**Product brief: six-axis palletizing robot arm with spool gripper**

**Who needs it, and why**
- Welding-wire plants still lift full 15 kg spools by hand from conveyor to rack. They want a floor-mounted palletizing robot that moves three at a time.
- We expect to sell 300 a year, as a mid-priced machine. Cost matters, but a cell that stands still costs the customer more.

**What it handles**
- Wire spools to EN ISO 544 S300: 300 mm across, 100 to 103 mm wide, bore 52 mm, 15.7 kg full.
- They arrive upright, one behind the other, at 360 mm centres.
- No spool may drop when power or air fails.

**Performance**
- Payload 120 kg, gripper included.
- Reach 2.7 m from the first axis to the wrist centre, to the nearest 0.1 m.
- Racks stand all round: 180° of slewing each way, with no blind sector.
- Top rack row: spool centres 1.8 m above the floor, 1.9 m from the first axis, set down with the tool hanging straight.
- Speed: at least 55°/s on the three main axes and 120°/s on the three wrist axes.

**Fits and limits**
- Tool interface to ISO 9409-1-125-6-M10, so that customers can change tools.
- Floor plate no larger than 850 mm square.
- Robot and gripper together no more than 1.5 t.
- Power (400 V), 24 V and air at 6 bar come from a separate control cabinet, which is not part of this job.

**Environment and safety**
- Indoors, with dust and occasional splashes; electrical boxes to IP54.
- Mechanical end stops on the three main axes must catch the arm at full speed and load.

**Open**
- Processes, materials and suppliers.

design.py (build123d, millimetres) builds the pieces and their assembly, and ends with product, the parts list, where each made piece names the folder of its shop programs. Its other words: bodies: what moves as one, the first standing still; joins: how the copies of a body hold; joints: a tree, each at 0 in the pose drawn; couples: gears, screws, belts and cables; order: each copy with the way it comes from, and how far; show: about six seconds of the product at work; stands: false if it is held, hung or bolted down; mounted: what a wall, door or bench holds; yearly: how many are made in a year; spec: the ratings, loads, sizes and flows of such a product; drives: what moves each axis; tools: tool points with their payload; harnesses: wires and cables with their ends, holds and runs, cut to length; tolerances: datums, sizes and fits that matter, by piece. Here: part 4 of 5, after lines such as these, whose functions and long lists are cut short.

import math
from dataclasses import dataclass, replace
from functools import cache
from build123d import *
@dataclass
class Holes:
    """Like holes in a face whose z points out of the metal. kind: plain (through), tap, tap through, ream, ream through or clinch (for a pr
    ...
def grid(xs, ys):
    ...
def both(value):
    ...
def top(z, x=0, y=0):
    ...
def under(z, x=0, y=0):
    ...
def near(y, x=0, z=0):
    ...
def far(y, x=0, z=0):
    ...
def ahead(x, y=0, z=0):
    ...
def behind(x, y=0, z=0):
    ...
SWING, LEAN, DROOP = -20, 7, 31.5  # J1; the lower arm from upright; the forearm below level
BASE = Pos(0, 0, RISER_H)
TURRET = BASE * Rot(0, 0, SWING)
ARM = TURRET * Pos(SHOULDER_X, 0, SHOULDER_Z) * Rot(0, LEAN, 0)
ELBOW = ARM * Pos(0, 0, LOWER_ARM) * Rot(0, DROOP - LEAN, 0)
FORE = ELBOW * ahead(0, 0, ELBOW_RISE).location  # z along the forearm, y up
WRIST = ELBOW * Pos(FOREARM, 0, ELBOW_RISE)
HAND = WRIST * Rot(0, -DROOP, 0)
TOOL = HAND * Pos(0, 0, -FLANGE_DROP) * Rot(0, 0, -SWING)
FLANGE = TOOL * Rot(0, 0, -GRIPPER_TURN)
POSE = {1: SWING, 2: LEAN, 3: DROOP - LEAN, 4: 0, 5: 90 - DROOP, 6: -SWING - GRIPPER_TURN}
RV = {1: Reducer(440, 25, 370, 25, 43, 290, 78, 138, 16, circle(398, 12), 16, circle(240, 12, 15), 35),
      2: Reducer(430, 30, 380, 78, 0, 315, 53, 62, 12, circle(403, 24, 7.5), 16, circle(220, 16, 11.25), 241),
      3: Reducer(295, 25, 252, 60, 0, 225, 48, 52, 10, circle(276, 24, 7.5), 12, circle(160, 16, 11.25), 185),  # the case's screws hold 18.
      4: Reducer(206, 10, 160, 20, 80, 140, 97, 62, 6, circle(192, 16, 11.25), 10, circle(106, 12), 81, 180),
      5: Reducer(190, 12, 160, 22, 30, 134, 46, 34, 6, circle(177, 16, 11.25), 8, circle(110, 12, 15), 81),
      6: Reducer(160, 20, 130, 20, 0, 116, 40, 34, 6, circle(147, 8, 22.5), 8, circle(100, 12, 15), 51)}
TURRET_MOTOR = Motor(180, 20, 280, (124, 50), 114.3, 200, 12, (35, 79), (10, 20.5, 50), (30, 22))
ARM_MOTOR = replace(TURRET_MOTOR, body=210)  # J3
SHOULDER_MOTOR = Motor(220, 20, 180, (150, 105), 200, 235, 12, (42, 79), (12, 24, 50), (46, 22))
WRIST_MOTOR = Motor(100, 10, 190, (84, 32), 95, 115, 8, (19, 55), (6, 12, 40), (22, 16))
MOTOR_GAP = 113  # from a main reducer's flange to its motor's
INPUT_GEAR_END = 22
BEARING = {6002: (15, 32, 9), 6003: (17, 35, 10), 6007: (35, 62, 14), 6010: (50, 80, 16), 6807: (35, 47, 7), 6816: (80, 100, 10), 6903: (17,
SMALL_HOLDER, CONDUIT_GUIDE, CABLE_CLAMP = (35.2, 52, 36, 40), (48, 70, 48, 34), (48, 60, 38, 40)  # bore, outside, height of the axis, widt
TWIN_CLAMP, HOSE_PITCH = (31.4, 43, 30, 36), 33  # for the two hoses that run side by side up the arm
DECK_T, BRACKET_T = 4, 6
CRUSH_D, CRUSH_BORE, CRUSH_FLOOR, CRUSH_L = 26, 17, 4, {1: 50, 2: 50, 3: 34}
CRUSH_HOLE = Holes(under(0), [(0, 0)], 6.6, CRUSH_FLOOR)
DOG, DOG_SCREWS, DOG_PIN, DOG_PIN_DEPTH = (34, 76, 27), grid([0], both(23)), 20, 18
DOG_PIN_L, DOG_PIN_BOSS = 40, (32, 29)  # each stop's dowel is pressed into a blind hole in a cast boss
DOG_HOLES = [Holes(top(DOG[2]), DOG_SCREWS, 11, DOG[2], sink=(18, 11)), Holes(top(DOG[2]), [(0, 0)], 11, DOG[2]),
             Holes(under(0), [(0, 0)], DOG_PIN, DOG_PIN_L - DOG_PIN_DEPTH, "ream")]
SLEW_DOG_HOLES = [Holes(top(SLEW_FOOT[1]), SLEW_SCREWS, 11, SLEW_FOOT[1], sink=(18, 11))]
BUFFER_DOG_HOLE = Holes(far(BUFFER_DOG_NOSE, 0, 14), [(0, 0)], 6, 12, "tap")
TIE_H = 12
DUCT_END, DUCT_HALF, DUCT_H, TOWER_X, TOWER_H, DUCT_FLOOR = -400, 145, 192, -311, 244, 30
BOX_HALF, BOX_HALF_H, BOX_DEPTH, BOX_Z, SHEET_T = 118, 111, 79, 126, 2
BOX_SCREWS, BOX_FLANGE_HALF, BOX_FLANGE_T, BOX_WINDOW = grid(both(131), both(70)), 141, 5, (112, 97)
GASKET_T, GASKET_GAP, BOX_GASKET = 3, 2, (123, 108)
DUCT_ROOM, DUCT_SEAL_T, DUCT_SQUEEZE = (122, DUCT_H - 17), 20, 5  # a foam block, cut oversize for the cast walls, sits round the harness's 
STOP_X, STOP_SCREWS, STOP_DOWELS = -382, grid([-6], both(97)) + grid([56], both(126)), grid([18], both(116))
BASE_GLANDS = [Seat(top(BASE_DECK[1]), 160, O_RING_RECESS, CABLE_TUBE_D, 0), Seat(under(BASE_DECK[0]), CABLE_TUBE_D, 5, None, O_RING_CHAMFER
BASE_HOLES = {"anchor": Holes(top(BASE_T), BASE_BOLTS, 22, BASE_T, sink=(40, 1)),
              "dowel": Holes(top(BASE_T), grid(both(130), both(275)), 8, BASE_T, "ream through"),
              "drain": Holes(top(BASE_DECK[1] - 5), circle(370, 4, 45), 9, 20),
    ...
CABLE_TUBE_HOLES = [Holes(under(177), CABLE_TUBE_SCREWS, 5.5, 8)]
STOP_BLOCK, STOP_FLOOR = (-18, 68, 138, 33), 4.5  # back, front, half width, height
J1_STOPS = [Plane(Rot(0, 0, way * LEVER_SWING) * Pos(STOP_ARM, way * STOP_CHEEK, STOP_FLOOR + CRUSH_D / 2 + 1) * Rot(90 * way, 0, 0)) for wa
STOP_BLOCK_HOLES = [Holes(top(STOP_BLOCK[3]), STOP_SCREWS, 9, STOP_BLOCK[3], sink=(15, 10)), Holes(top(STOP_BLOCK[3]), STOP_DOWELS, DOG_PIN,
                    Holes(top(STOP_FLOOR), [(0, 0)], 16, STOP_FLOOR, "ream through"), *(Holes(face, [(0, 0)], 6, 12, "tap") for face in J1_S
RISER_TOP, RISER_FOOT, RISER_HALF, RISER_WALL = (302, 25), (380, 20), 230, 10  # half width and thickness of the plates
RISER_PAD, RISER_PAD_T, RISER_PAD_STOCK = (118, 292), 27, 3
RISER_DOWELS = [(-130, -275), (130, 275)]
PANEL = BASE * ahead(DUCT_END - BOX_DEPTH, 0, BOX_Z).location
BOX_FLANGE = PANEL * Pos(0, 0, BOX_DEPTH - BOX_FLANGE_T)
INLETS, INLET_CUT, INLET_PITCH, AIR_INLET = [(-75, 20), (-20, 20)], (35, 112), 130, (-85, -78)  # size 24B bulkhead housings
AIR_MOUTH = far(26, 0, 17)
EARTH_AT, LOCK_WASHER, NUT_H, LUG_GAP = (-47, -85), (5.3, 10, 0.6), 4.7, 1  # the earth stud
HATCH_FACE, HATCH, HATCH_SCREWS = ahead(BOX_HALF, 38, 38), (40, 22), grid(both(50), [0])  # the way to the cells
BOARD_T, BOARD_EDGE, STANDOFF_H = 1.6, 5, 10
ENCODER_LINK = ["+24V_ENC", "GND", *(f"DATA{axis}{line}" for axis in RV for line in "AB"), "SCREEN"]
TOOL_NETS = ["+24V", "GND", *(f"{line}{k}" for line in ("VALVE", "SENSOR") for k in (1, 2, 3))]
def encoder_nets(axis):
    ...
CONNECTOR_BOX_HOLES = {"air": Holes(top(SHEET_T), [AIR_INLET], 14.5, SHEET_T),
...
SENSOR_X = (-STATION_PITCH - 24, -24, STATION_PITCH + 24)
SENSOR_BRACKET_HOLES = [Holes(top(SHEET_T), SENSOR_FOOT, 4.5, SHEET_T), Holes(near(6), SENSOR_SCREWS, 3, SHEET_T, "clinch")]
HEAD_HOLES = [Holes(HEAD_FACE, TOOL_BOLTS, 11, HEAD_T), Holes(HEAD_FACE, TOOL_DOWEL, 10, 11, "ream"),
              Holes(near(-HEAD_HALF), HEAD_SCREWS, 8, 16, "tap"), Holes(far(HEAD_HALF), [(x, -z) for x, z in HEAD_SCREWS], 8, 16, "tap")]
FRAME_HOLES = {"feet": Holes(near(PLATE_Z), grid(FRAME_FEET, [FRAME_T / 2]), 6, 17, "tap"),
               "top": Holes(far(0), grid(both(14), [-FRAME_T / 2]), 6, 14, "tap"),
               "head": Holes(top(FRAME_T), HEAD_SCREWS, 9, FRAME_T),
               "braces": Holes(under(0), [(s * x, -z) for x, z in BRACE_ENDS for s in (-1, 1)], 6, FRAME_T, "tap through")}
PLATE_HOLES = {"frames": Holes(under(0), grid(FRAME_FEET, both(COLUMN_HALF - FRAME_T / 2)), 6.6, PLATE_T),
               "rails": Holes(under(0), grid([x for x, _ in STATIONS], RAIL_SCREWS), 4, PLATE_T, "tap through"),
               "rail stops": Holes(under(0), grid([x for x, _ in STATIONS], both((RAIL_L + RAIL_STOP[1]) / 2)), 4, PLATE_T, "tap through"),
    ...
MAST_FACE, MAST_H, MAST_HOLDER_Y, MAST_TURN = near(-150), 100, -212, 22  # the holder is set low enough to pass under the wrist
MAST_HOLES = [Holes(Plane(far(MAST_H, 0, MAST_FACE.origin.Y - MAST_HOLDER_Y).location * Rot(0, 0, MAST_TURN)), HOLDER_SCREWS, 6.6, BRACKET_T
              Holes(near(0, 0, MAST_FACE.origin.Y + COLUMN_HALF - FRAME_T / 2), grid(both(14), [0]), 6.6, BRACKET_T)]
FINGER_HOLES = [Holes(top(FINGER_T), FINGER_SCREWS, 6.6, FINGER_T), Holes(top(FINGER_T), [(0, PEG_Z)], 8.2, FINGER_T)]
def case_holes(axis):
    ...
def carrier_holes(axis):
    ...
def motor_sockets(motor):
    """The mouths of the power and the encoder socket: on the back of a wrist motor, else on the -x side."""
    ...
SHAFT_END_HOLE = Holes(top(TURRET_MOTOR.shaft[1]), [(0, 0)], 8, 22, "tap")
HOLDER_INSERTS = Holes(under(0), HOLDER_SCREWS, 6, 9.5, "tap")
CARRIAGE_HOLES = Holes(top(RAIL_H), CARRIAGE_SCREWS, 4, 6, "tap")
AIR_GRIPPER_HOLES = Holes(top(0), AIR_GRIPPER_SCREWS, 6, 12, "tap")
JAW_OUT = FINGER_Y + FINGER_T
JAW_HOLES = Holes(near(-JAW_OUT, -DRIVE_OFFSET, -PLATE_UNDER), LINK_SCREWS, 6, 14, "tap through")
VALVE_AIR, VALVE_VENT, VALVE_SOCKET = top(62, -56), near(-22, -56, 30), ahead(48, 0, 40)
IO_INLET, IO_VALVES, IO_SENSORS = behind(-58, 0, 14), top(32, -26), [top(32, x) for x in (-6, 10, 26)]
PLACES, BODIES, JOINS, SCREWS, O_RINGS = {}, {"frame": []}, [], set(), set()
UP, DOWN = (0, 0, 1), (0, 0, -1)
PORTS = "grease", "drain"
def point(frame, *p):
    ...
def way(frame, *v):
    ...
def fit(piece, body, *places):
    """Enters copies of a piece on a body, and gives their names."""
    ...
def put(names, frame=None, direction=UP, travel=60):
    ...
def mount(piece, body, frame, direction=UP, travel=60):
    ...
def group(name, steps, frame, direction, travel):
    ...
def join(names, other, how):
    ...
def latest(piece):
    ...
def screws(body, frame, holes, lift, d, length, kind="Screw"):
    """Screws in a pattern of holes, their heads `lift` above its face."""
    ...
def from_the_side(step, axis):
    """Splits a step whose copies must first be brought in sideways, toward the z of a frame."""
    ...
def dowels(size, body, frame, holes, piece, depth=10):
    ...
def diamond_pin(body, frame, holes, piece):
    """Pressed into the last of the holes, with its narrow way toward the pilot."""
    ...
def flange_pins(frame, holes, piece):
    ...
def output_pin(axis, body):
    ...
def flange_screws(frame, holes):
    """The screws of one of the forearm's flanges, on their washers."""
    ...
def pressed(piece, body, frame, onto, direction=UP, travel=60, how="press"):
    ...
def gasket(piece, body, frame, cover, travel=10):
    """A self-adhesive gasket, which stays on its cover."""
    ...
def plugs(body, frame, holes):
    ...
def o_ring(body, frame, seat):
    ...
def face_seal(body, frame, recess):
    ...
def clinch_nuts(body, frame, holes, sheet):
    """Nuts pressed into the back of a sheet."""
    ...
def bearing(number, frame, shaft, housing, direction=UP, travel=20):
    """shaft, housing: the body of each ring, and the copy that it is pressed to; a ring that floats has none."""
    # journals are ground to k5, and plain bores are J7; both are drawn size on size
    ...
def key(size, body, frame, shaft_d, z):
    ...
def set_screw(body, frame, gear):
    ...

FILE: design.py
def spring_pin(body, frame, z, gear):
    step = mount("Spring pin", body, frame * far(14, 0, z).location, UP, 30)
    join(step["put"], gear, "press")
    return step


def buffers(axis, body, frame, faces):
    piece, steps = "Short crush sleeve" if axis == 3 else "Crush sleeve", []
    for foot in (frame * face.location for face in faces):
        steps += [mount(piece, body, foot, UP, 5), screws(body, foot, replace(CRUSH_HOLE, face=top(0)), CRUSH_FLOOR, 6, 14),
                  pressed("Buffer", body, foot * Pos(0, 0, CRUSH_L[axis]), piece, UP, 8)]
    return steps


def stop_dog(piece, face):
    frame = ARM * face.location
    return [put(join(fit("Dowel 20x40", "lower arm", frame * Pos(0, 0, -DOG_PIN_DEPTH)), "Lower arm-1", "press"), frame, UP, 25),
            mount(piece, "lower arm", frame, UP, 30), screws("lower arm", frame, DOG_HOLES[0], -11, 10, 30)]


HOLDS, HOSES = {}, {"J3": 1, "wrist": -1}  # which side of a twin clamp each hose takes


def holder(name, size, body, frame, direction=UP, travel=20):
    """A conduit holder with its base on the frame; the harness runs through it along x."""
    piece = {TWIN_CLAMP: "Twin clamp", SMALL_HOLDER: "Small holder", CONDUIT_GUIDE: "Conduit guide", CABLE_CLAMP: "Cable clamp"}[size]
    latch = {SMALL_HOLDER: "Holder latch", CONDUIT_GUIDE: "Guide latch"}.get(size)
    names = fit(piece, body, frame) + (fit(latch, body, frame) if latch else [])
    bores = {f"{name} {line}": side * HOSE_PITCH / 2 for line, side in HOSES.items()} if size == TWIN_CLAMP else {name: 0}
    HOLDS.update({hold: {"by": names[0], "at": point(frame, 0, y, size[2]), "along": way(frame, 1, 0, 0)} for hold, y in bores.items()})
    return put(names, frame, direction, travel)


def bracket(piece, name, size, body, frame, holes, seat):
    """A holder on a flat bracket, screwed together first."""
    foot = frame * holes.face.location
    return [*group(name, [put(fit(piece, body, foot)), holder(name, size, body, foot * seat), screws(body, foot * seat, HOLDER_INSERTS, BRACKET_T, 6, 14)], foot, UP, 15),
            screws(body, frame, holes, BRACKET_T, 6, 16)]


def tie_mount(name, body, frame, holes, turn, bundle=11):
    place = frame * holes.face.location * Rot(0, 0, turn)
    step = mount("Tie mount", body, place, UP, 15)
    HOLDS[name] = {"tie": step["put"][0], "at": point(place, 20, 0, TIE_H + bundle / 2), "along": way(place, 1, 0, 0)}
    return [step, screws(body, frame, holes, 3, 5, 12, "Button screw")]


def reducer(axis, frame, bodies, travel, carrier_turn=0, input_turn=0):
    """Case, carrier and input, on their three bodies."""
    parts = zip(("case", "carrier", "input"), bodies, (0, carrier_turn, input_turn))
    return put([fit(f"J{axis} reducer {part}", body, frame * Rot(0, 0, turn))[0] for part, body, turn in parts], frame if travel else None, UP, travel)


MOTORS = {}


def motor(axis, kind, body, frame, turn=0):
    MOTORS[axis] = (fit(f"{kind} stator", body, frame) + fit(f"{kind} rotor", f"J{axis} rotor", frame * Rot(0, 0, turn)), frame)
    return MOTORS[axis][0]


def motor_with_pinion(axis, kind, body, frame, turn, travel):
    piece, rotor, shaft = f"J{axis} pinion", f"J{axis} rotor", frame * Rot(0, 0, turn)
    steps = [put(motor(axis, kind, body, frame, turn))]
    if axis == 1:
        pinion = [put(fit(piece, rotor, shaft)), bearing(6010, frame * Pos(0, 0, J1_PINION_SEAT[0]), (rotor, latest(piece)), (body, None), DOWN, 180)]
        steps += [*group(piece, pinion, shaft, UP, 80), screws(rotor, shaft, SHAFT_END_HOLE, J1_PINION_WEB[1] - TURRET_MOTOR.shaft[1], 8, 35)]
    else:
        steps += [mount(piece, rotor, shaft, UP, 80), set_screw(rotor, shaft, GEARS[piece])]
    return group(f"J{axis} motor", steps, frame, DOWN, travel)


def main_joint(axis, body, frame, seats, holes, case_screw):
    """J2 and J3: reducer from the near side, motor from the far side."""
    name, rotor = f"J{axis}", f"J{axis} rotor"
    face = frame * seats[name].face.location
    shaft = face * Pos(0, 0, -MOTOR_GAP) * Rot(0, 0, 0 if axis == 2 else -90)
    return [o_ring(body, frame, seats[name]), reducer(axis, face, (body, "lower arm", rotor), 110, -POSE[2] if axis == 2 else POSE[3]),
            screws(body, frame, holes[name], -1, *case_screw),
            o_ring(body, frame, seats[name + " motor"]), put(motor(axis, "Shoulder motor" if axis == 2 else "Arm motor", body, shaft, 0 if axis == 2 else 90), face, DOWN, 100),
            screws(body, frame, holes[name + " motor"], ARM_MOTOR.flange, 12, 35),
            screws(rotor, shaft, SHAFT_END_HOLE, INPUT_GEAR_END + MOTOR_GAP - ARM_MOTOR.shaft[1], 8, 70), plugs(body, frame, holes[name + " grease"])]


def board(piece, body, frame, holes, sheet):
    posts = [frame * place for place in holes.places()]
    return [put(join(fit("Standoff", body, *posts), latest(sheet), "press"), posts[0], DOWN, 15), mount(piece, body, frame * holes.face.location * Pos(0, 0, STANDOFF_H), UP, 20),
            screws(body, frame, holes, STANDOFF_H + BOARD_T, 3, 6)]


def riser_steps():
    steps = [put(fit("Riser foot", "frame", Location()))]
    turns = [Rot(0, 0, 90 * k) * Pos(0, 0, RISER_FOOT[1]) for k in range(4)]
    steps += [mount("Riser wall", "frame", turn * near(RISER_WALL - RISER_HALF).location, (0, 1, 0), 240) for turn in turns]
    steps.append(put(fit("Riser gusset", "frame", *(turn * near(y + RISER_WALL / 2, RISER_HALF).location for turn in turns for y in both(222))), BASE, UP, 240))
    steps.append(mount("Riser top", "frame", BASE * Pos(0, 0, -RISER_PAD_T - RISER_TOP[1])))
    steps.append(put(join(fit("Riser pad", "frame", *(BASE * Rot(0, 0, turn) * Pos(0, 0, -RISER_PAD_T) for turn in (180, 0))), "Riser top-1", "weld"), BASE))
    for k in range(4):  # MAG fillet welds
        wall, gussets = f"Riser wall-{k + 1}", [f"Riser gusset-{(2 * k - 2) % 8 + n}" for n in (1, 2)]
        join([f"Riser wall-{(k + 1) % 4 + 1}", *gussets], wall, "weld")
        for plate in ("Riser foot-1", "Riser top-1"):
            join([wall, *gussets], plate, "weld")
    return steps + [put(join(fit("Dowel 8x40", "frame", BASE * Pos(*p, -16)), f"Riser pad-{k + 1}", "press"), BASE, UP, 20) for k, p in enumerate(RISER_DOWELS)]


J1_UNIT = TURRET * under(TURRET_Z).location
INLET_FACES = [PANEL * under(0, *p).location for p in INLETS]
AIR_FACE = PANEL * under(0, *AIR_INLET).location
EARTH_LUG = PANEL * Pos(*EARTH_AT, SHEET_T + LOCK_WASHER[2] + NUT_H)
BASE_LUG = BASE * Pos(*tuple(BASE_HOLES["earth"].face.origin)[:2], DUCT_FLOOR + LOCK_WASHER[2])
TURRET_LUG = TURRET * TURRET_HOLES["earth"].places(LOCK_WASHER[2])[0]
STOP = BASE * Pos(STOP_X, 0, TOWER_H)


def base_steps():
    unit = reducer(1, J1_UNIT, ("turret", "frame", "J1 gear"), 80, SWING, -J1_MOTOR_ANGLE)
    floor, dog = BASE * Pos(BASE_HOLES["holder"].face.origin.X, 0, DUCT_FLOOR), TURRET * SLEW_PAD.location
    steps = group("slewing unit", [
        put(fit("Turret", "turret", TURRET)),
        put(join(fit("J1 lip seal", "turret", TURRET * Pos(0, 0, FLOOR[0] + 12) * Rot(180, 0, 0)), "Turret-1", "press"), BASE, DOWN, 100),
        o_ring("turret", TURRET, TURRET_SEATS["J1"]), unit, screws("turret", TURRET, TURRET_HOLES["J1"], RV[1].flange, 16, 50),
        mount("Slewing dog", "turret", dog, UP, 25), screws("turret", dog, SLEW_DOG_HOLES[0], -11, 10, 25), plugs("turret", TURRET, TURRET_HOLES["grease"]),
        *group("base", [put(fit("Base", "frame", BASE)), diamond_pin("frame", BASE, BASE_HOLES["pin"], "Base"),
                        {**face_seal("frame", BASE, BASE_GLANDS[0]), "travel": 60}, {**o_ring("frame", BASE, BASE_GLANDS[1]), "travel": 200}], BASE, DOWN, 80),
        screws("frame", BASE, BASE_HOLES["reducer"], 0, 16, 60),
        mount("Cable tube", "frame", BASE, DOWN, 420), screws("frame", BASE, CABLE_TUBE_HOLES[0], 0, 5, 16),
        {**holder("base", CABLE_CLAMP, "frame", floor), "path": [[0, 0, 10], [-220, 0, 0]]}, screws("frame", BASE, BASE_HOLES["holder"], -13, 6, 25),
        {**pressed("Duct seal", "frame", floor * ahead(-DUCT_SEAL_T / 2, 0, -DUCT_FLOOR).location, "Base"), "path": [[84, 0, 0], [0, 0, -200]]}], BASE, UP, 60)
    for step in (put(fit("Washer M20", "frame", *(BASE * p for p in BASE_HOLES["anchor"].places(-1))), BASE, UP, 10), screws("frame", BASE, BASE_HOLES["anchor"], 2, 20, 65),
                 put(fit("Eye bolt", "frame", *(BASE * p * Rot(0, 0, turn) for p, turn in zip(BASE_HOLES["eye"].places(), (100, 0, 100, 45)))), BASE, UP, 55)):
        steps += from_the_side(step, BASE)
    steps += [plugs("frame", BASE, BASE_HOLES["grease"]), dowels("20x40", "frame", BASE, BASE_HOLES["stop pins"], "Base", DOG_PIN_DEPTH),
              mount("Stop block", "frame", STOP, UP, 30), screws("frame", STOP, STOP_BLOCK_HOLES[0], -10, 8, 35), *buffers(1, "frame", STOP, J1_STOPS),
              mount("Stop lever", "stop lever", STOP * Pos(0, 0, STOP_FLOOR + 0.1), UP, 20), mount("Shoulder screw", "frame", STOP, UP, 50)]
    for piece, lift in (("Lock washer", -LOCK_WASHER[2]), ("Earth stud", LUG_GAP)):
        steps.append({**mount(piece, "frame", BASE_LUG * Pos(0, 0, lift)), "path": [[0, 0, 25], [-80, 0, 0]]})
    return steps

def connector_box_steps():
    ends = fit("Connector box end", "frame", *(PANEL * near(y).location for y in (SHEET_T - BOX_HALF_H, BOX_HALF_H)))
    box = [put(fit("Connector box", "frame", PANEL)), put(join(ends, "Connector box-1", "weld"), PANEL, UP, BOX_DEPTH),
           pressed("Connector box flange", "frame", BOX_FLANGE, "Connector box", UP, 10, "weld"), clinch_nuts("frame", PANEL, CONNECTOR_BOX_HOLES["inlets"], "Connector box"),
           {**clinch_nuts("frame", PANEL, CONNECTOR_BOX_HOLES["hatch"], "Connector box"), "path": [way(PANEL, -12, 0, 0), way(PANEL, 0, 0, 60)]},
           put(fit("Inlet", "frame", *INLET_FACES), PANEL, DOWN, 20), screws("frame", PANEL, CONNECTOR_BOX_HOLES["inlets"], 4, 4, 10),
           mount("Air inlet", "frame", AIR_FACE, UP, 25), mount("Air inlet nut", "frame", PANEL * Pos(*AIR_INLET, SHEET_T), UP, 25),
           *board("Encoder board", "frame", PANEL, CONNECTOR_BOX_HOLES["board"], "Connector box"),
           mount("Earth stud", "frame", PANEL * CONNECTOR_BOX_HOLES["earth"].face.location, UP, 20), mount("Lock washer", "frame", PANEL * Pos(*EARTH_AT, SHEET_T), UP, 20),
           *(mount("Earth nut", "frame", EARTH_LUG * Pos(0, 0, z), UP, 20) for z in (-NUT_H, LUG_GAP))]
    join(ends, "Connector box flange-1", "weld")
    box.append(gasket("Connector box gasket", "frame", BOX_FLANGE * Pos(0, 0, BOX_FLANGE_T), "Connector box flange"))
    steps = [*group("connector box", box, PANEL, DOWN, 60), screws("frame", BASE, BASE_HOLES["box"], BOX_FLANGE_T, 6, 16)]
    for k, face in enumerate(INLET_FACES):
        steps.append(put(fit("Inlet hood", "frame", face), face, UP, 30))
    seat = PANEL * HATCH_FACE.location * Pos(0, 0, GASKET_GAP)
    hatch = [put(fit("Battery hatch", "frame", seat)), gasket("Hatch gasket", "frame", seat * under(0).location, "Battery hatch")]
    return steps + [*group("hatch", hatch, seat, UP, 30), screws("frame", PANEL, CONNECTOR_BOX_HOLES["hatch"], GASKET_GAP + SHEET_T, 4, 8, "Button screw")]


def turret_steps():
    shaft = TURRET * under(J1_MOTOR_Z, *J1_MOTOR_AT).location
    return [o_ring("turret", TURRET, TURRET_SEATS["J1 motor"]), *motor_with_pinion(1, "Turret motor", "turret", shaft, 180 / J1_TEETH[0] - J1_MOTOR_ANGLE, 250),
            screws("turret", TURRET, TURRET_HOLES["J1 motor"], TURRET_MOTOR.flange, 12, 35),
            *buffers(2, "turret", TURRET, J2_STOPS), *main_joint(2, "turret", TURRET, TURRET_SEATS, TURRET_HOLES, (12, 110)),
            *bracket("Tail bracket", "tail", CABLE_CLAMP, "turret", TURRET, TURRET_HOLES["tail"], TAIL_HOLDER),
            *bracket("Side bracket", "side", TWIN_CLAMP, "turret", TURRET, TURRET_HOLES["side"], SIDE_HOLDER),
            mount("Lock washer", "turret", TURRET_LUG * Pos(0, 0, -LOCK_WASHER[2]), UP, 25), mount("Earth stud", "turret", TURRET_LUG * Pos(0, 0, LUG_GAP), UP, 25),
            *tie_mount("J1 tie", "turret", TURRET, TURRET_HOLES["tie 1"], 90), *tie_mount("J2 tie", "turret", TURRET, TURRET_HOLES["tie 2"], 0)]


def arm_steps():
    steps = [put(fit("Lower arm", "lower arm", ARM))]
    for k, (x, z) in enumerate(ARM_HOLDERS):
        seat = ARM * near(ARM_IN - ARM_WALL, x, z).location * Rot(0, 0, 90)
        through = HUB_Z[k] + (1, -1)[k] * (HUB_WALL_R[k] + 30)
        path = [way(ARM, 0, ARM_WALL - DOG_PIN_BOSS[1] - 2, 0), way(ARM, -x, 0, through - z), way(ARM, 0, -120, 0)]
        steps += [{**holder(f"arm {k + 1}", TWIN_CLAMP, "lower arm", seat), "path": path},
                  {**face_seal("lower arm", ARM, ARM_GLANDS[k]), "travel": 30}, diamond_pin("lower arm", ARM, ARM_HOLES[f"pin {k}"], "Lower arm")]
    steps += stop_dog("Stop dog", ARM_DOGS[0])
    for face in ARM_DOGS[1:]:
        steps += [*stop_dog("Buffer dog", face), *buffers(3, "lower arm", ARM * face.location, [BUFFER_DOG_HOLE.face])]
    steps.append(screws("lower arm", ARM, ARM_HOLES["holders"], 0, 6, 25))
    elbow = [put(fit("Elbow housing", "elbow", ELBOW)), *main_joint(3, "elbow", ELBOW, ELBOW_SEATS, ELBOW_HOLES, (10, 110)), *tie_mount("wrist tie", "elbow", ELBOW, ELBOW_HOLES["tie"], 180, 14)]
    steps = [*group("lower arm", steps, ARM, (0, -1, 0), 60), screws("lower arm", ARM, ARM_HOLES["J2"], 0, 16, 60),
             *group("elbow", elbow, ARM, (0, 1, 0), 60), screws("lower arm", ARM, ARM_HOLES["J3"], 0, 12, 50)]
    for k, piece in enumerate(("Shoulder lid", "Elbow lid")):
        holes = ARM_HOLES[f"lid {k}"]
        steps += [plugs("lower arm", ARM, ARM_HOLES[f"grease {k}"]),
                  mount(piece, "lower arm", ARM * holes.face.location, UP, 40), screws("lower arm", ARM, holes, LID_T, 5, 12, "Button screw")]
    return steps


J4_UNIT = FORE * Pos(0, 0, NOSE_X)


def forearm_steps():
    return [put(fit("Elbow nose", "elbow", FORE)), *(plugs("elbow", FORE, NOSE_HOLES[port]) for port in PORTS), o_ring("elbow", FORE, NOSE_SEAT),
            reducer(4, J4_UNIT, ("elbow", "forearm", "J4 gear"), 50), screws("elbow", J4_UNIT, case_holes(4), 0, 6, 20),
            output_pin(4, "forearm"), mount("Forearm hub", "forearm", FORE, UP, 20), screws("forearm", FORE, FOREARM_HUB_HOLES[0], -12, 10, 45),
            pressed("Shaft seal", "forearm", FORE * under(HUB_FLOOR).location, "Forearm hub", DOWN, 20), *flange_pins(FORE, FOREARM_HUB_HOLES[2], "Forearm hub"),
            mount("Forearm", "forearm", FORE, UP, 20), *flange_screws(FORE, FOREARM_HUB_HOLES[1]),
            mount("J4 wheel", "J4 gear", FORE, DOWN, 60), screws("J4 gear", FORE, GEARS["J4 wheel"].holes[0], -7, 6, 70)]


# each frame stands at the apex of its mitre gears, with z along its shaft
OUTER_MITRE, INNER_MITRE = WRIST * behind(0).location * Rot(0, 0, 180), WRIST * behind(0).location
J5_UNIT = HAND * near(DRUM_OUT + RV[5].flange).location
J5_MITRE_TURN = 180 / MITRES["J5 mitre wheel"].teeth
UPPER_CROSS = WRIST * near(0).location
IDLER = HAND * near(0, 0, -TRAIN_STEP).location
LOWER_CROSS = HAND * near(0, 0, LOWER_SHAFT_Z).location
J6_UNIT = HAND * under(J6_Z).location
J6_MITRE_TURN = DROOP + 180 / MITRES["Small mitre gear"].teeth


def cross_shaft_steps(name, body, frame, turn):
    """A cartridge with its shaft, bearings and mitre gear; the spur gear goes on once it is screwed home."""
    shaft = frame * Rot(0, 0, turn)
    steps = [put(fit("Cross shaft", name, shaft)), pressed("Small mitre gear", name, shaft, "Cross shaft", DOWN, 25), spring_pin(name, shaft, PIN_Z, latest("Small mitre gear")),
             mount("Small shim", name, frame * Pos(0, 0, CARTRIDGE_SEATS[0] - SHIM_T), UP, 70)]
    cartridge = mount("Bearing cartridge", body, frame, UP, 70)
    pair = (name, latest("Cross shaft")), (body, latest("Bearing cartridge"))
    steps += [bearing(6003, frame * Pos(0, 0, CARTRIDGE_SEATS[0]), *pair, UP, 70), cartridge, bearing(6003, frame * Pos(0, 0, CARTRIDGE_SEATS[1]), *pair, UP, 35)]
    return [*group(name, steps, frame, UP, 80), screws(body, frame, CARTRIDGE_HOLES[0], -6, 5, 35), mount("Spacer ring", name, frame * Pos(0, 0, CHEEK_OUT), UP, 25),
            key(SMALL_KEY, name, shaft, SHAFT_D, CROSS_KEY), pressed("Wrist spur gear", name, shaft, "Cross shaft", UP, 25),
            put(join(fit("Circlip", name, shaft * Pos(0, 0, TRAIN_FACE[1] + 0.05)), latest("Cross shaft"), "snap"), frame, UP, 8)]


def wrist_steps():
    tube, bar, sleeve = ("J5 shaft", "Outer input shaft-1"), ("J6 shaft", "Inner input shaft-1"), ("forearm", "Input sleeve-1")
    inner = [put(fit("Inner shaft", "J6 shaft", FORE)), pressed("Inner input shaft", "J6 shaft", FORE, "Inner shaft", UP, 45),
             bearing(6903, FORE * Pos(0, 0, BAR_SHOULDERS[1]), bar, ("J5 shaft", None), UP, 30),
             pressed("Small mitre gear", "J6 shaft", INNER_MITRE, "Inner input shaft", DOWN, 25), spring_pin("J6 shaft", INNER_MITRE, PIN_Z, "Small mitre gear-1")]
    join([latest("Bearing 6903 outer")], "Outer input shaft-1", "glue")  # retaining compound
    shafts = [put(fit("Outer shaft", "J5 shaft", FORE)), pressed("Outer input shaft", "J5 shaft", FORE, "Outer shaft", UP, 65),
              *(bearing(6007, FORE * Pos(0, 0, FRONT_BEARINGS + z), tube, sleeve, UP, 70) for z in (0, BEARING[6007][2])),
              mount("Input sleeve", "forearm", FORE, DOWN, 1000), pressed("Snap ring 62", "forearm", FORE * Pos(0, 0, SLEEVE_RING + 0.05), "Input sleeve", UP, 45, "snap"),
              pressed("Shaft seal", "forearm", FORE * Pos(0, 0, SLEEVE_ENDS[0]), "Input sleeve", DOWN, 760),
              mount("Large shim", "J5 shaft", FORE * Pos(0, 0, SLEEVE_RING), UP, 45), key(LARGE_KEY, "J5 shaft", FORE, TUBE_D, OUTER_KEYS[1]),
              pressed("J5 mitre pinion", "J5 shaft", OUTER_MITRE, "Outer input shaft", DOWN, 45), set_screw("J5 shaft", OUTER_MITRE, MITRES["J5 mitre pinion"]),
              *group("inner shaft", inner, FORE, UP, 1100)]
    steps = [put(fit("Wrist housing", "forearm", WRIST)), *(plugs("forearm", WRIST, WRIST_HOLES[port]) for port in PORTS),
             *flange_pins(WRIST, WRIST_HOLES["dowels"], "Wrist housing"), *group("long shafts", shafts, FORE, DOWN, 300),
             screws("forearm", FORE, INPUT_SLEEVE_HOLES[0], -6, 5, 16), mount("Swing body", "hand", HAND, DOWN, 180), *(plugs("hand", HAND, HAND_HOLES[port]) for port in PORTS)]
    upper = cross_shaft_steps("upper cross shaft", "forearm", UPPER_CROSS, 0)
    steps += [*upper[:3], pressed("J5 lip seal", "hand", UPPER_CROSS * Pos(0, 0, CHEEK_BEARING - HAND_SEATS["seal"].depth), "Swing body", UP, 50),
              bearing(6816, UPPER_CROSS * Pos(0, 0, CHEEK_BEARING), ("forearm", "Bearing cartridge-1"), ("hand", "Swing body-1"), UP, 40),
              pressed("Snap ring 100", "hand", UPPER_CROSS * Pos(0, 0, CHEEK_RING + 0.1), "Swing body", UP, 30, "snap"), *upper[3:]]

    unit = reducer(5, J5_UNIT, ("hand", "forearm", "J5 gear"), 0, -DROOP, -DROOP - J5_MITRE_TURN)
    wheel = WRIST * far(0).location * Rot(0, 0, J5_MITRE_TURN)
    cover = HAND * far(DRUM_OUT + RV[5].flange).location
    steps += [o_ring("hand", HAND, HAND_SEATS["J5"]),
              *group("J5 unit", [unit, output_pin(5, "forearm"), pressed("J5 mitre wheel", "J5 gear", wheel, "J5 reducer input", DOWN, 30),
                                 spring_pin("J5 gear", wheel, WHEEL_PIN_Z, "J5 mitre wheel-1")], J5_UNIT, DOWN, 80),
              screws("forearm", PLACES["J5 reducer carrier"][0], carrier_holes(5), -9, 8, 70),
              {**o_ring("hand", cover, DRUM_SEAT), "from": way(cover), "travel": 30}, mount("Drum cover", "hand", cover, UP, 30), screws("hand", cover, DRUM_COVER_HOLES[0], -17, 6, 35)]

    unit = reducer(6, J6_UNIT, ("hand", "tool", "J6 gear"), 0, -POSE[6], J6_MITRE_TURN)
    wheel = HAND * under(LOWER_SHAFT_Z).location * Rot(0, 0, J6_MITRE_TURN)
    cover = HAND * near(-CHEEK_OUT).location
    idler = [put(fit("Idler gear", "idler", IDLER * Rot(0, 0, DROOP + 180 / TRAIN_TEETH))), bearing(6003, IDLER * Pos(0, 0, 90), ("hand", None), ("idler", "Idler gear-1"))]
    steps += [o_ring("hand", HAND, HAND_SEATS["J6"]),
              *group("J6 unit", [unit, output_pin(6, "tool"), pressed("Small mitre gear", "J6 gear", wheel, "J6 reducer input", DOWN, 25),
                                 spring_pin("J6 gear", wheel, PIN_Z, latest("Small mitre gear"))], J6_UNIT, UP, 60),
              screws("hand", J6_UNIT, case_holes(6), 0, 6, 30), *cross_shaft_steps("lower cross shaft", "hand", LOWER_CROSS, -DROOP),
              put(join(fit("Idler pin", "hand", IDLER), "Swing body-1", "press"), IDLER, UP, 40), *group("idler", idler, IDLER, UP, 25),
              put(join(fit("Circlip", "hand", IDLER * Pos(0, 0, IDLER_CLIP + 0.05)), "Idler pin-1", "snap"), IDLER, UP, 8),
              mount("Gear cover", "hand", cover, UP, 30), screws("hand", cover, GEAR_COVER_HOLES[0], -6, 5, 30), plugs("hand", cover, GEAR_COVER_HOLES[1]),
              mount("Tool flange", "tool", FLANGE, DOWN, 20), screws("tool", FLANGE, TOOL_FLANGE_HOLES[0], -8.5, 8, 20)]
    return [*group("wrist", steps, FORE, UP, 820), *flange_screws(WRIST, WRIST_HOLES["forearm"])]


def upper_arm_steps():
    steps = [*forearm_steps(), *wrist_steps(), bearing(6807, FORE * Pos(0, 0, WHEEL_FACE[4][0]), ("J5 shaft", "Outer shaft-1"), ("J4 gear", None), DOWN, 100),
             key(LARGE_KEY, "J5 shaft", FORE, TUBE_D, OUTER_KEYS[0]), pressed("J5 wheel", "J5 shaft", FORE, "Outer shaft", DOWN, 85), set_screw("J5 shaft", FORE, GEARS["J5 wheel"]),
             bearing(6903, FORE * Pos(0, 0, TUBE_ENDS[0]), ("J6 shaft", "Inner shaft-1"), ("J5 shaft", None), DOWN, 65),
             *(mount("Spacer ring", "J6 shaft", FORE * Pos(0, 0, WHEEL_FACE[6][1] + z), DOWN, 55) for z in (2, 0)),
             key(LONG_KEY, "J6 shaft", FORE, SHAFT_D, INNER_KEY), pressed("J6 wheel", "J6 shaft", FORE, "Inner shaft", DOWN, 50), set_screw("J6 shaft", FORE, GEARS["J6 wheel"]),
             bearing(6002, FORE * Pos(0, 0, CASE_FLOOR - BEARING[6002][2]), ("J6 shaft", "Inner shaft-1"), ("elbow", None), DOWN)]
    steps = [dowels("8x40", "elbow", ELBOW, ELBOW_HOLES["dowel"], "Elbow housing", CASE_DOWEL_DEPTH),
             *group("upper arm", steps, FORE, UP, 130), *from_the_side({**screws("elbow", FORE, NOSE_HOLES["case"], -6, 10, 30), "travel": 38}, FORE)]
    for axis, angle in MOTOR_ANGLE.items():
        mesh = angle * (1 + WHEEL_TEETH / PINION_TEETH) + 180 / PINION_TEETH
        steps += [o_ring("elbow", ELBOW, ELBOW_SEATS[axis]), *motor_with_pinion(axis, "Wrist motor", "elbow", FORE * Pos(*MOTOR_AT[axis], MOTOR_FACE), mesh, 115),
                  screws("elbow", ELBOW, ELBOW_HOLES[axis], WRIST_MOTOR.flange, 8, 20)]
    return steps


SOCKETS = ELBOW * SOCKET_FACE.location
TOOL_SOCKET, TOOL_AIR = (SOCKETS * Pos(*at, SHEET_T) for at in (TOOL_SOCKET_AT, TOOL_AIR_AT))


def socket_plate_steps():
    steps = [put(fit("Socket plate", "elbow", SOCKETS))]
    for piece, face in (("Tool socket", TOOL_SOCKET), ("Air inlet", TOOL_AIR)):
        steps += [mount(piece, "elbow", face, UP, 25), mount(piece + " nut", "elbow", face * under(-SHEET_T).location, UP, 25)]
    return [*group("socket plate", steps, SOCKETS, UP, 30), screws("elbow", ELBOW, ELBOW_HOLES["sockets"], SHEET_T, 5, 12, "Button screw"),
            *tie_mount("chin tie", "elbow", ELBOW, ELBOW_HOLES["chin tie"], 90, 17)]


def dress_steps():
    deck, gland, union = ELBOW * Pos(0, 0, DECK_Z), TRAY * GLAND_FACE.location, TRAY * BOX_TRAY_HOLES["union"].face.location
    steps = [put(fit("Box deck", "elbow", deck))]
    for name, face in zip(("elbow near", "elbow far"), DECK_HOLDERS):
        steps += [holder(name, TWIN_CLAMP, "elbow", deck * face.location), screws("elbow", deck * face.location, HOLDER_INSERTS, DECK_T, 6, 12)]
    walls = fit("Box wall", "elbow", *(TRAY * near(y).location for y in (SHEET_T - TUB_HALF, TUB_HALF)))
    tray = [put(fit("Box tray", "elbow", TRAY)), put(join(walls, "Box tray-1", "weld"), TRAY, UP, UPPER_BOX[2]),
            *(clinch_nuts("elbow", TRAY, BOX_TRAY_HOLES[name], "Box tray") for name in ("union", "gland screws")),
            *board("Tool board", "elbow", TRAY, BOX_TRAY_HOLES["board"], "Box tray")]
    return [*group("deck", steps, deck, UP, 60), *group("tray", tray, TRAY, UP, 20), screws("elbow", TRAY, BOX_TRAY_HOLES["deck"], 0, 8, 20),
            mount("Hose union", "elbow", union), screws("elbow", TRAY, BOX_TRAY_HOLES["union"], 8, 4, 12),
            mount("Conduit gland", "elbow", gland, UP, 10), screws("elbow", TRAY, BOX_TRAY_HOLES["gland screws"], 4, 4, 10),
            put(join(fit("Grommet", "elbow", TRAY * GROMMET_FACE.location), "Box tray-1", "snap"), TRAY, (-1, 0, 0), 10),
            *bracket("Conduit strap", "forearm", CONDUIT_GUIDE, "forearm", FORE, FOREARM_HOLES["pad"], STRAP_HOLDER),
            *bracket("Hand strap", "hand", SMALL_HOLDER, "hand", HAND, HAND_HOLES["pad"], HAND_HOLDER)]


def hood_steps():
    frame = TRAY * under(UPPER_BOX[2]).location
    hood = [put(fit("Box hood", "elbow", frame))]
    for holes in BOX_HOOD_HOLES:
        hood.append({**clinch_nuts("elbow", frame, holes, "Box hood"), "path": [way(frame * holes.face.location, 0, 0, -5), way(frame, 0, 0, UPPER_BOX[2])]})
    hood.append(gasket("Hood gasket", "elbow", frame * Pos(0, 0, SHEET_T), "Box hood", UPPER_BOX[2]))
    return [*group("hood", hood, frame, DOWN, 115),
            *(screws("elbow", TRAY, BOX_TRAY_HOLES[end], 0, 4, 8, "Button screw") for end in ("front", "back"))]


PLATE = TOOL * Pos(0, 0, PLATE_UNDER)
VALVES, IO_BOX = (PLATE * PLATE_HOLES[name].face.location for name in ("valves", "box"))
AIR_GRIPPERS = [PLATE * Pos(x, 0, 0) * Rot(0, 0, turn) * Pos(DRIVE_OFFSET, 0, 0) for x, turn in STATIONS]
SENSORS = [TOOL * Pos(x, 0, PLATE_Z) for x in SENSOR_X]

def station_steps(k):
    """A rail with two carriages, the air gripper beside it, and two fingers."""
    x, turn = STATIONS[k]
    station, rail = TOOL * Pos(x, 0, 0) * Rot(0, 0, turn), PLATE * under(0, x).location
    jaws = [(f"jaw {k + 1}{side}", station * Rot(0, 0, angle), angle) for side, angle in (("a", 0), ("b", 180))]
    carriages = [fit("Carriage", body, frame * under(PLATE_UNDER, 0, 2 - CARRIAGE_Y).location)[0] for body, frame, _ in jaws]
    plates = [fit("Air gripper jaw", body, AIR_GRIPPERS[k] * Rot(0, 0, angle))[0] for body, _, angle in jaws]
    steps = [put(fit("Rail", "tool", rail) + carriages, rail, UP, 20),
             *({**screws("tool", rail, Holes(top(15), grid([0], ys), 4, 15), -5.3, 4, 20), "aside": {name: way(rail, 0, push, 0) for name in carriages}}
               for ys, push in ((RAIL_SCREWS[:2], 42), (RAIL_SCREWS[2:], -42))),
             put(fit("Air gripper body", "tool", AIR_GRIPPERS[k]) + plates, rail, UP, 20), screws("tool", AIR_GRIPPERS[k], AIR_GRIPPER_HOLES, PLATE_T, 6, 25)]
    for body, frame, angle in jaws:
        finger = frame * near(-FINGER_Y).location
        link = station * near(JAW_OUT + LINK_T if angle else -JAW_OUT).location
        peg = [put(fit("Finger", body, finger)), mount("Peg", body, frame * far(-FINGER_Y, 0, PEG_Z).location, UP, 10), screws(body, finger, FINGER_HOLES[1], 0, 8, 20)]
        steps += [mount("Finger block", body, frame, DOWN, 20), screws(body, frame * under(PLATE_UNDER, 0, 2 - CARRIAGE_Y).location, CARRIAGE_HOLES, FINGER_BLOCK[2], 4, 35),
                  *group(body, peg, finger, UP, 30), put(fit("Finger link", body, link), finger, UP, 20),
                  screws(body, finger, FINGER_HOLES[0], LINK_T, 6, 30), screws(body, AIR_GRIPPERS[k] * Rot(0, 0, angle), JAW_HOLES, LINK_T, 6, 20)]
        if k and not angle:
            steps.append(put(fit("Spool", body, station * near(0, 0, SPOOL_Z).location), finger, DOWN, 30))
    return steps


def gripper_steps():
    steps = [diamond_pin("tool", FLANGE, TOOL_FLANGE_HOLES[2], "Tool flange"),
             mount("Gripper head", "tool", TOOL, DOWN, 20), screws("tool", FLANGE, TOOL_FLANGE_HOLES[1], HEAD_T, 10, 35)]
    for turn in (0, 180):
        frame = TOOL * Rot(0, 0, turn) * near(-HEAD_HALF).location
        (x0, z0), (x1, z1) = BRACE_ENDS
        braces = [frame * Pos(s * x0, z0, -BRACE_T) * Rot(0, 0, math.degrees(math.atan2(z1 - z0, s * (x1 - x0)))) for s in (1, -1)]
        side = [put(fit("Gripper frame", "tool", frame)), put(fit("Brace", "tool", *braces), frame, DOWN, 10), screws("tool", frame, FRAME_HOLES["braces"], BRACE_T, 6, 16)]
        steps += [*group(f"gripper frame {turn}", side, frame, UP, 20), screws("tool", TOOL * Rot(0, 0, turn), HEAD_HOLES[2], FRAME_T, 8, 25)]
    plate = [put(fit("Gripper plate", "tool", PLATE))]
    for k in (1, 2):
        plate += tie_mount(f"plate {k}", "tool", PLATE, PLATE_HOLES[f"tie {k}"], 0, 5)
    steps += [*group("gripper plate", plate, PLATE, DOWN, 30), screws("tool", PLATE, PLATE_HOLES["frames"], 0, 6, 30)]
    for k, frame in enumerate(SENSORS):
        unit = [put(fit("Sensor bracket", "tool", frame)), clinch_nuts("tool", frame, SENSOR_BRACKET_HOLES[1], "Sensor bracket"),
                mount("Sensor", "tool", frame, (0, -1, 0), 10), screws("tool", frame, SENSOR_BRACKET_HOLES[1], 12, 3, 16)]
        steps += [*station_steps(k), *group(f"sensor {k + 1}", unit, frame, UP, 10), screws("tool", frame, SENSOR_BRACKET_HOLES[0], 0, 4, 12)]
    stops = PLATE_HOLES["rail stops"]
    steps += [put(fit("Rail stop", "tool", *(PLATE * place for place in stops.places())), PLATE, DOWN, 15), screws("tool", PLATE, stops, RAIL_STOP[2], 4, 20)]
    mast = TOOL * MAST_FACE.location
    seat = mast * MAST_HOLES[0].face.location
    return steps + [put(fit("Valve island", "tool", VALVES) + fit("Check valve", "tool", VALVES), VALVES, UP, 20), screws("tool", PLATE, PLATE_HOLES["valves"], 18, 4, 30),
                    mount("Sensor box", "tool", IO_BOX, UP, 20), screws("tool", PLATE, PLATE_HOLES["box"], 18, 4, 30),
                    *group("mast", [put(fit("Conduit mast", "tool", mast)), holder("mast", SMALL_HOLDER, "tool", seat), screws("tool", seat, HOLDER_INSERTS, BRACKET_T, 6, 14)], TOOL, (0, -1, 0), 30),
                    screws("tool", TOOL * near(-HEAD_HALF).location, FRAME_HOLES["top"], BRACKET_T, 6, 16)]


# Cap screws are class 12.9 and, like the set screws, go in with thread locker. Grease plugs and the plain flanges of the grease rooms
# (elbow nose, forearm hub, input sleeve, upper bearing cartridge, J5 carrier, gear cover, tool flange) get anaerobic sealant. Every room has a plug to fill it and one to let the old grease out
ORDER = [step for stage in (riser_steps, base_steps, turret_steps, arm_steps, upper_arm_steps, socket_plate_steps, dress_steps, connector_box_steps, gripper_steps, hood_steps) for step in stage()]


# ================================================================ wiring

# Rails, all from the controller's cabinet, where the two-channel stop circuit takes away both torque and brake supply:
#   400 V, six servo drivers, 13 A (J1, J3), 23 A (J2) and 6 A (J4 to J6): power inlet, three phase wires to each motor; J2's peak of 54 A takes an M40 plug (70 A)
#   24 V, six brake outputs, 1 A each: a pair beside each motor's phases
#   24 V, 0.2 A, and six RS-485 inputs: signal inlet, screened link, encoder board (fuse 0.5 A, 5 V converter, 3.6 V back-up), one screened cable to each encoder,
#     which gets 4.89 V at least; every screen ends on a pin, and the board's screws earth them
#   24 V, 0.3 A, three valve outputs and three sensor inputs: signal inlet, elbow socket, tool board (fuse 1 A), sensor box, valve island and sensors
#   air, 6 bar: air inlet, elbow union, hose union in the upper box, check valve with hand vent on the valve island, two hoses to each air gripper; a valve at rest shuts its jaws, so they hold without power or supply
#   earth: power inlet, a core to each motor, and a stud each in connector box, base and turret

COLOURS = ("white", "brown", "green", "yellow", "grey", "pink", "blue", "red")  # DIN 47100
# J1 twists 500 mm of the harness, by 360 degrees a metre each way. So the motor circuits are single fine-stranded wires, which bear 900 or more, no cable is over 5.5 mm,
# and all lie loose, untied, in a corrugated gaiter that turns in its clamps' swivel rings.
# From the turret's side clamp to the far side of the elbow, two smooth hoses lie side by side. One serves J3 and the tool, the other the wrist.
# There the motor wires keep their screen and jacket, which are stripped off at both ends
HOSE_AXES = {"J3": (3,), "wrist": (4, 5, 6)}
GAITER, ARM_HOSE, TOOL_CONDUIT = "grey conduit 36", "sleeve 30", "conduit 26"


def socket(copy, by, frame, turn=None, **more):
    return {"on": copy, "by": by, "at": point(frame), "out": way(frame), **({"exit": turn} if turn else {}), **more}


def through(frame, *points):
    return [point(frame, *p) for p in points]


def fork(frame, at, along):
    return {"at": point(frame, *at), "along": way(frame, *Vector(along).normalized())}


def covered(cover, *via):
    return {"via": list(via), "cover": cover}


def cable(kind, d, start, end, nets, amps, first=1):
    cores = [[net, str(first + k), str(k + 1), "black" if net == "SCREEN" else COLOURS[k % 8], amps if k < 2 else 0.05] for k, net in enumerate(nets)]
    return {"kind": kind, "d": d, "from": start, "to": end, "cores": cores}


def hose(d, start, end):
    return {"kind": f"blue PU hose {d}x{ {8: 5.5, 4: 2.5}[d]}", "d": d, "from": start, "to": end}


def motor_cores(axis):
    size, amps = (6, 23) if axis == 2 else (4, 13) if axis < 4 else (1, 6)
    cores = [(f"{phase}{axis}", size, colour, amps) for phase, colour in zip("UVW", ("brown", "black", "grey"))]
    return cores + [("PE", size, "green-yellow", 0), (f"BRAKE{axis}+", 0.5, "red", 1), (f"BRAKE{axis}-", 0.5, "blue", 1)]


def motor_wires(axis):
    """From the inlet to the motor, or to and from the jacket that lies between them."""
    line, wires = next((line for line, axes in HOSE_AXES.items() if axis in axes), None), []
    for k, (net, mm2, colour, load) in enumerate(motor_cores(axis), 1):
        pins = [f"power.{6 * (axis - 1) + k}", f"motor {axis}.{k}"]
        if line:
            pins[1:1] = [f"{end} {line}.{6 * HOSE_AXES[line].index(axis) + k}" for end in ("low strip", "high strip")]
        wires += [[net, *leg, f"{mm2} mm2 {colour} PTFE flex 600 V", load] for leg in zip(pins[::2], pins[1::2])]
    return wires


def motor_cable(line):
    cores = [core for axis in HOSE_AXES[line] for core in motor_cores(axis)]
    return {"kind": f"{len(cores)}x{cores[0][1]} screened hybrid robot cable 600 V", "d": 15, "from": f"low strip {line}", "to": f"high strip {line}",
            "cores": [[net, str(k), str(k), f"{colour} {mm2} mm2", load] for k, (net, mm2, colour, load) in enumerate(cores, 1)]}


def lead(name, start, end, via, line, holds=()):
    return {"name": name, "ends": {"a": start, "b": end}, "holds": {hold: HOLDS[hold] for hold in holds}, "runs": [["a", *via, "b"]], "cables": [line]}


HOSE_UNION = TRAY * BOX_TRAY_HOLES["union"].face.location


# each hose's loops over J2 and J3: the length, and the way that the fitter leads it
SHOULDER_LOOP = {"J3": [972, *through(TURRET, (120, -285, 439), (230, -307, 443), (320, -319, 517), (352, -326, 609), (334, -323, 711), (332, -289, 835), (351, -227, 948))],
                 "wrist": [1008, *through(TURRET, (129, -291, 412), (247, -310, 428), (339, -327, 496), (392, -332, 584), (399, -320, 697), (392, -304, 821), (390, -252, 934))]}
ELBOW_LOOP = {"J3": [950, *through(ELBOW, (58, -225, -155), (26, -301, -80), (78, -334, -6), (198, -325, 20), (300, -290, 61), (368, -252, 185), (317, -224, 313))],
              "wrist": [955, *through(ELBOW, (90, -236, -133), (92, -301, -72), (145, -333, -17), (253, -293, 2), (349, -233, 74), (398, -214, 185), (383, -206, 300))]}


def hose_run(line):
    return covered(ARM_HOSE, f"side {line}", *SHOULDER_LOOP[line], f"arm 1 {line}", round(math.dist(*ARM_HOLDERS)) + 1, f"arm 2 {line}",
                   *ELBOW_LOOP[line], f"elbow near {line}", math.dist(*DECK_CLAMPS), f"elbow far {line}")


def arm_harness():
    ends = {name: socket("Connector box-1", "heavy-duty 42", INLET_FACES[k] * under(-12).location, drawn=f"Inlet-{k + 1}", amps=40, mm2=6, keyed="coding pins", fitted_in_place=True)
            for k, name in enumerate(("power", "signal"))}
    ends.update({"link": {"board": "Encoder board-1", "ref": "J7"}, "tool": {"board": "Tool board-1", "ref": "J1", "fitted_in_place": True, "keyed": "coding pin"},
                 "air": socket("Air inlet-2", "fitting", AIR_FACE * under(-20).location), "union": socket("Hose union-1", "fitting", HOSE_UNION * behind(-28, 0, 34).location),
                 "chin socket": socket("Socket plate-1", "M23 8", TOOL_SOCKET * under(-14).location, drawn="Tool socket-1", fitted_in_place=True),
                 "chin plug": socket("Tool socket-1", "M23 8", TOOL_SOCKET * Pos(0, 0, TOOL_SOCKET_H), fitted_in_place=True),
                 "chin air in": socket("Air inlet-1", "fitting", TOOL_AIR * under(-20).location), "chin air out": socket("Air inlet-1", "fitting", TOOL_AIR * AIR_MOUTH.location),
                 "earth": socket("Earth stud-3", "ring M5", EARTH_LUG * far(0).location, row=way(PANEL)),
                 "base earth": socket("Earth stud-1", "ring M5", BASE_LUG * far(0).location, row=way(BASE)),
                 "turret earth": socket("Earth stud-2", "ring M5", TURRET_LUG * far(0).location, row=way(TURRET))})
    for (line, side), at in zip(HOSES.items(), ((225, 215, 255), (228, 235, 218))):
        ends[f"low strip {line}"] = {"by": "strip", "body": "turret", **fork(PLACES["Twin clamp"][0], (-30, side * HOSE_PITCH / 2, TWIN_CLAMP[2]), (1, 0, 0))}
        ends[f"high strip {line}"] = {"by": "strip", "body": "elbow", **fork(ELBOW, at, (-1, 0, -0.3))}
    for axis, (copies, frame) in MOTORS.items():
        kind = {1: TURRET_MOTOR, 2: SHOULDER_MOTOR, 3: ARM_MOTOR}.get(axis, WRIST_MOTOR)
        down = None if axis == 3 else way(TURRET if axis < 3 else ELBOW, *DOWN)
        sizes = ("M40 6", "M17 8") if axis == 2 else ("M23 6", "M17 8") if axis < 4 else ("M17 6", "M12 8")
        for name, plug, mouth in zip(("motor", "encoder"), sizes, motor_sockets(kind)):
            ends[f"{name} {axis}"] = socket(copies[0], plug, frame * mouth.location, down, keyed=f"insert coding {axis}", fitted_in_place=True)
        ends[f"board {axis}"] = {"board": "Encoder board-1", "ref": f"J{axis}", "keyed": "numbered sleeve"}
    clamps = [f"{clamp} {line}" for clamp in ("side", "arm 1", "arm 2", "elbow near", "elbow far") for line in HOSES]
    holds = {name: HOLDS[name] for name in ("base", "tail", *clamps, "J1 tie", "J2 tie", "wrist tie", "chin tie")}
    holds.update({"box": fork(BASE, (-315, 0, 78), (1, 0, -0.2)), "turret": fork(TURRET, (-235, 105, 420), (0.5, 0.8, 0.5)), "fork": fork(PLACES["Twin clamp"][0], (-110, 0, TWIN_CLAMP[2] + 3), (1, 0, 0)),
                  "elbow": fork(ELBOW, (185, 215, 243), (-1, 0, -0.3)),
                  "grommet": {"by": "Grommet-1", **fork(TRAY * GROMMET_FACE.location, (0, 0, -1), UP)}})
    runs = [*([name, length, "box"] for name, length in (("power", 195), ("signal", 185), ("link", 175), ("air", 190), ("earth", 200), ("base earth", 125))),
            *([f"board {axis}", length, "box"] for axis, length in zip(RV, (155, 155, 165, 160, 175, 175))), ["box", 88, "base"],
            covered(GAITER, "base", 1290, *through(BASE, (-110, 0, 72), (-25, 0, 135), (0, 0, 230)),
                    *through(TURRET, (0, 0, 420), (0, 0, 580), (-38, -5, 690), (-154, -20, 746), (-275, -38, 675), (-275, -45, 570)), "tail"),
            covered("sleeve", "tail", 245, *through(TURRET, (-268, -35, 420), (-258, 30, 385)), "turret"), covered("sleeve", "turret", 180, "J1 tie"),
            covered("sleeve", "turret", 335, *through(TURRET, (-170, 215, 470), (-105, 275, 522)), "J2 tie"),
            ["turret", 150, "turret earth"], covered("sleeve", "J1 tie", 245, "motor 1"), ["J1 tie", 315, "encoder 1"], covered("sleeve", "J2 tie", 325, "motor 2"), ["J2 tie", 320, "encoder 2"],
            covered(GAITER, "tail", 425, *through(TURRET, (-280, -70, 400), (-268, -165, 345), (-195, -248, 338)), "fork"),
            *(covered("grey " + ARM_HOSE, "fork", 83, f"low strip {line}", 30, f"side {line}") for line in HOSES), *map(hose_run, HOSES),
            covered(ARM_HOSE, "elbow far J3", 192, *through(ELBOW, (302, 190, 345), (285, 218, 292)), "high strip J3"), covered("sleeve", "high strip J3", 42, "elbow"),
            covered(ARM_HOSE, "elbow far wrist", 255, *through(ELBOW, (336, 205, 340), (312, 238, 268)), "high strip wrist"),
            covered("sleeve", "elbow", 205, "motor 3"), ["elbow", 240, "encoder 3"],
            covered("sleeve", "high strip wrist", 425, *through(ELBOW, (125, 180, 180), (95, 120, 150), (85, 55, 135)), "wrist tie"),
            *(covered("sleeve", "wrist tie", length, f"motor {axis}") for axis, length in zip(MOTOR_AT, (235, 250, 245))),
            *(["wrist tie", length, f"encoder {axis}"] for axis, length in zip(MOTOR_AT, (260, 255, 220))),
            covered("sleeve", "elbow", 275, *through(ELBOW, (135, 215, 200), (165, 180, 130)), "chin tie"),
            *(["chin tie", length, *through(ELBOW, (195, 130, -30), (195, 85, -45)), end] for end, length in (("chin socket", 290), ("chin air in", 250))),
            ["chin tie", 235, *through(ELBOW, (245, 140, 0)), "chin air out"],
            ["chin tie", 445, *through(ELBOW, (245, 135, -25), (315, 70, -70), (375, 10, -85), (395, -22, -25)), "chin plug"],
            ["elbow", 595, *through(ELBOW, (110, 205, 265), (-20, 160, 350), (-70, 60, 410), (-20, -5, 440)), "grommet"], ["grommet", 190, "tool"], ["grommet", 150, "union"]]
    tool_nets = ["+24V_IN", *TOOL_NETS[1:]]
    cables = [*map(motor_cable, HOSES), hose(8, "air", "chin air in"), hose(8, "chin air out", "union"), cable("8x0.25 screened robot cable", 5.5, "signal", "chin socket", tool_nets, 0.3, 21),
              cable("8x0.25 grey screened robot cable", 5.5, "chin plug", "tool", tool_nets, 0.3),
              cable("15x0.25 screened twisted-pair cable", 8, "signal", "link", ENCODER_LINK, 0.2),
              *(cable("7x0.25 screened twisted-pair robot cable", 5.2, f"board {axis}", f"encoder {axis}", encoder_nets(axis), 0.13) for axis in RV)]
    wires = [wire for axis in RV for wire in motor_wires(axis)]
    wires += [["PE", f"power.{pin}", f"{stud}.1", "6 mm2 green-yellow PTFE flex"] for pin, stud in ((40, "turret earth"), (41, "base earth"), (42, "earth"))]
    return {"name": "Arm", "after": "Grommet-1", "ends": ends, "holds": holds, "runs": runs, "cables": cables, "wires": wires}


def guide(name):
    """The way through a ring that the conduit slides in."""
    return [[round(p + reach * a, 3) for p, a in zip(HOLDS[name]["at"], HOLDS[name]["along"])] for reach in (-30, 0, 30)]


def tool_harness():
    ends = {"board": {"board": "Tool board-1", "ref": "J2", "fitted_in_place": True, "keyed": "coding pin"}, "air": socket("Hose union-1", "fitting", HOSE_UNION * ahead(28, 0, 34).location),
            "box": socket("Sensor box-1", "M12 8", IO_BOX * IO_INLET.location), "valves": socket("Check valve-1", "fitting", VALVES * VALVE_AIR.location)}
    holds = {"gland": {"by": "Conduit gland-1", **fork(TRAY * GLAND_FACE.location, (0, 0, 22), UP)}, "hand": HOLDS["hand"], "mast": HOLDS["mast"]}
    # the first loop slides through the forearm's ring and takes J4 and J5; the second, from the hand to the mast, takes J6
    runs = [["board", 210, "gland"], ["air", 170, "gland"],
            covered(TOOL_CONDUIT, "gland", 1495, *through(ELBOW, (505, -20, 420), (650, -10, 335)), *guide("forearm"),
                    *through(ELBOW, (850, -130, 290), (900, -300, 225), (1020, -470, 170), (1150, -460, 165), (1180, -310, 225)), "hand"),
            covered(TOOL_CONDUIT, "hand", 1150, *through(TOOL, (15, 10, 450), (125, 160, 480), (270, 190, 430), (280, 70, 295), (165, -100, 180)), "mast"),
            ["mast", 495, *through(TOOL, (-65, -228, 110), (-45, -210, 35), (90, -160, -90)), "box"],
            ["mast", 330, *through(TOOL, (-70, -222, 105), (-65, -165, 10)), "valves"]]
    return {"name": "Tool", "after": "@mast", "ends": ends, "holds": holds, "runs": runs,
            "cables": [cable("8x0.34 grey robot cable", 6.5, "board", "box", TOOL_NETS, 0.3), hose(8, "air", "valves")]}
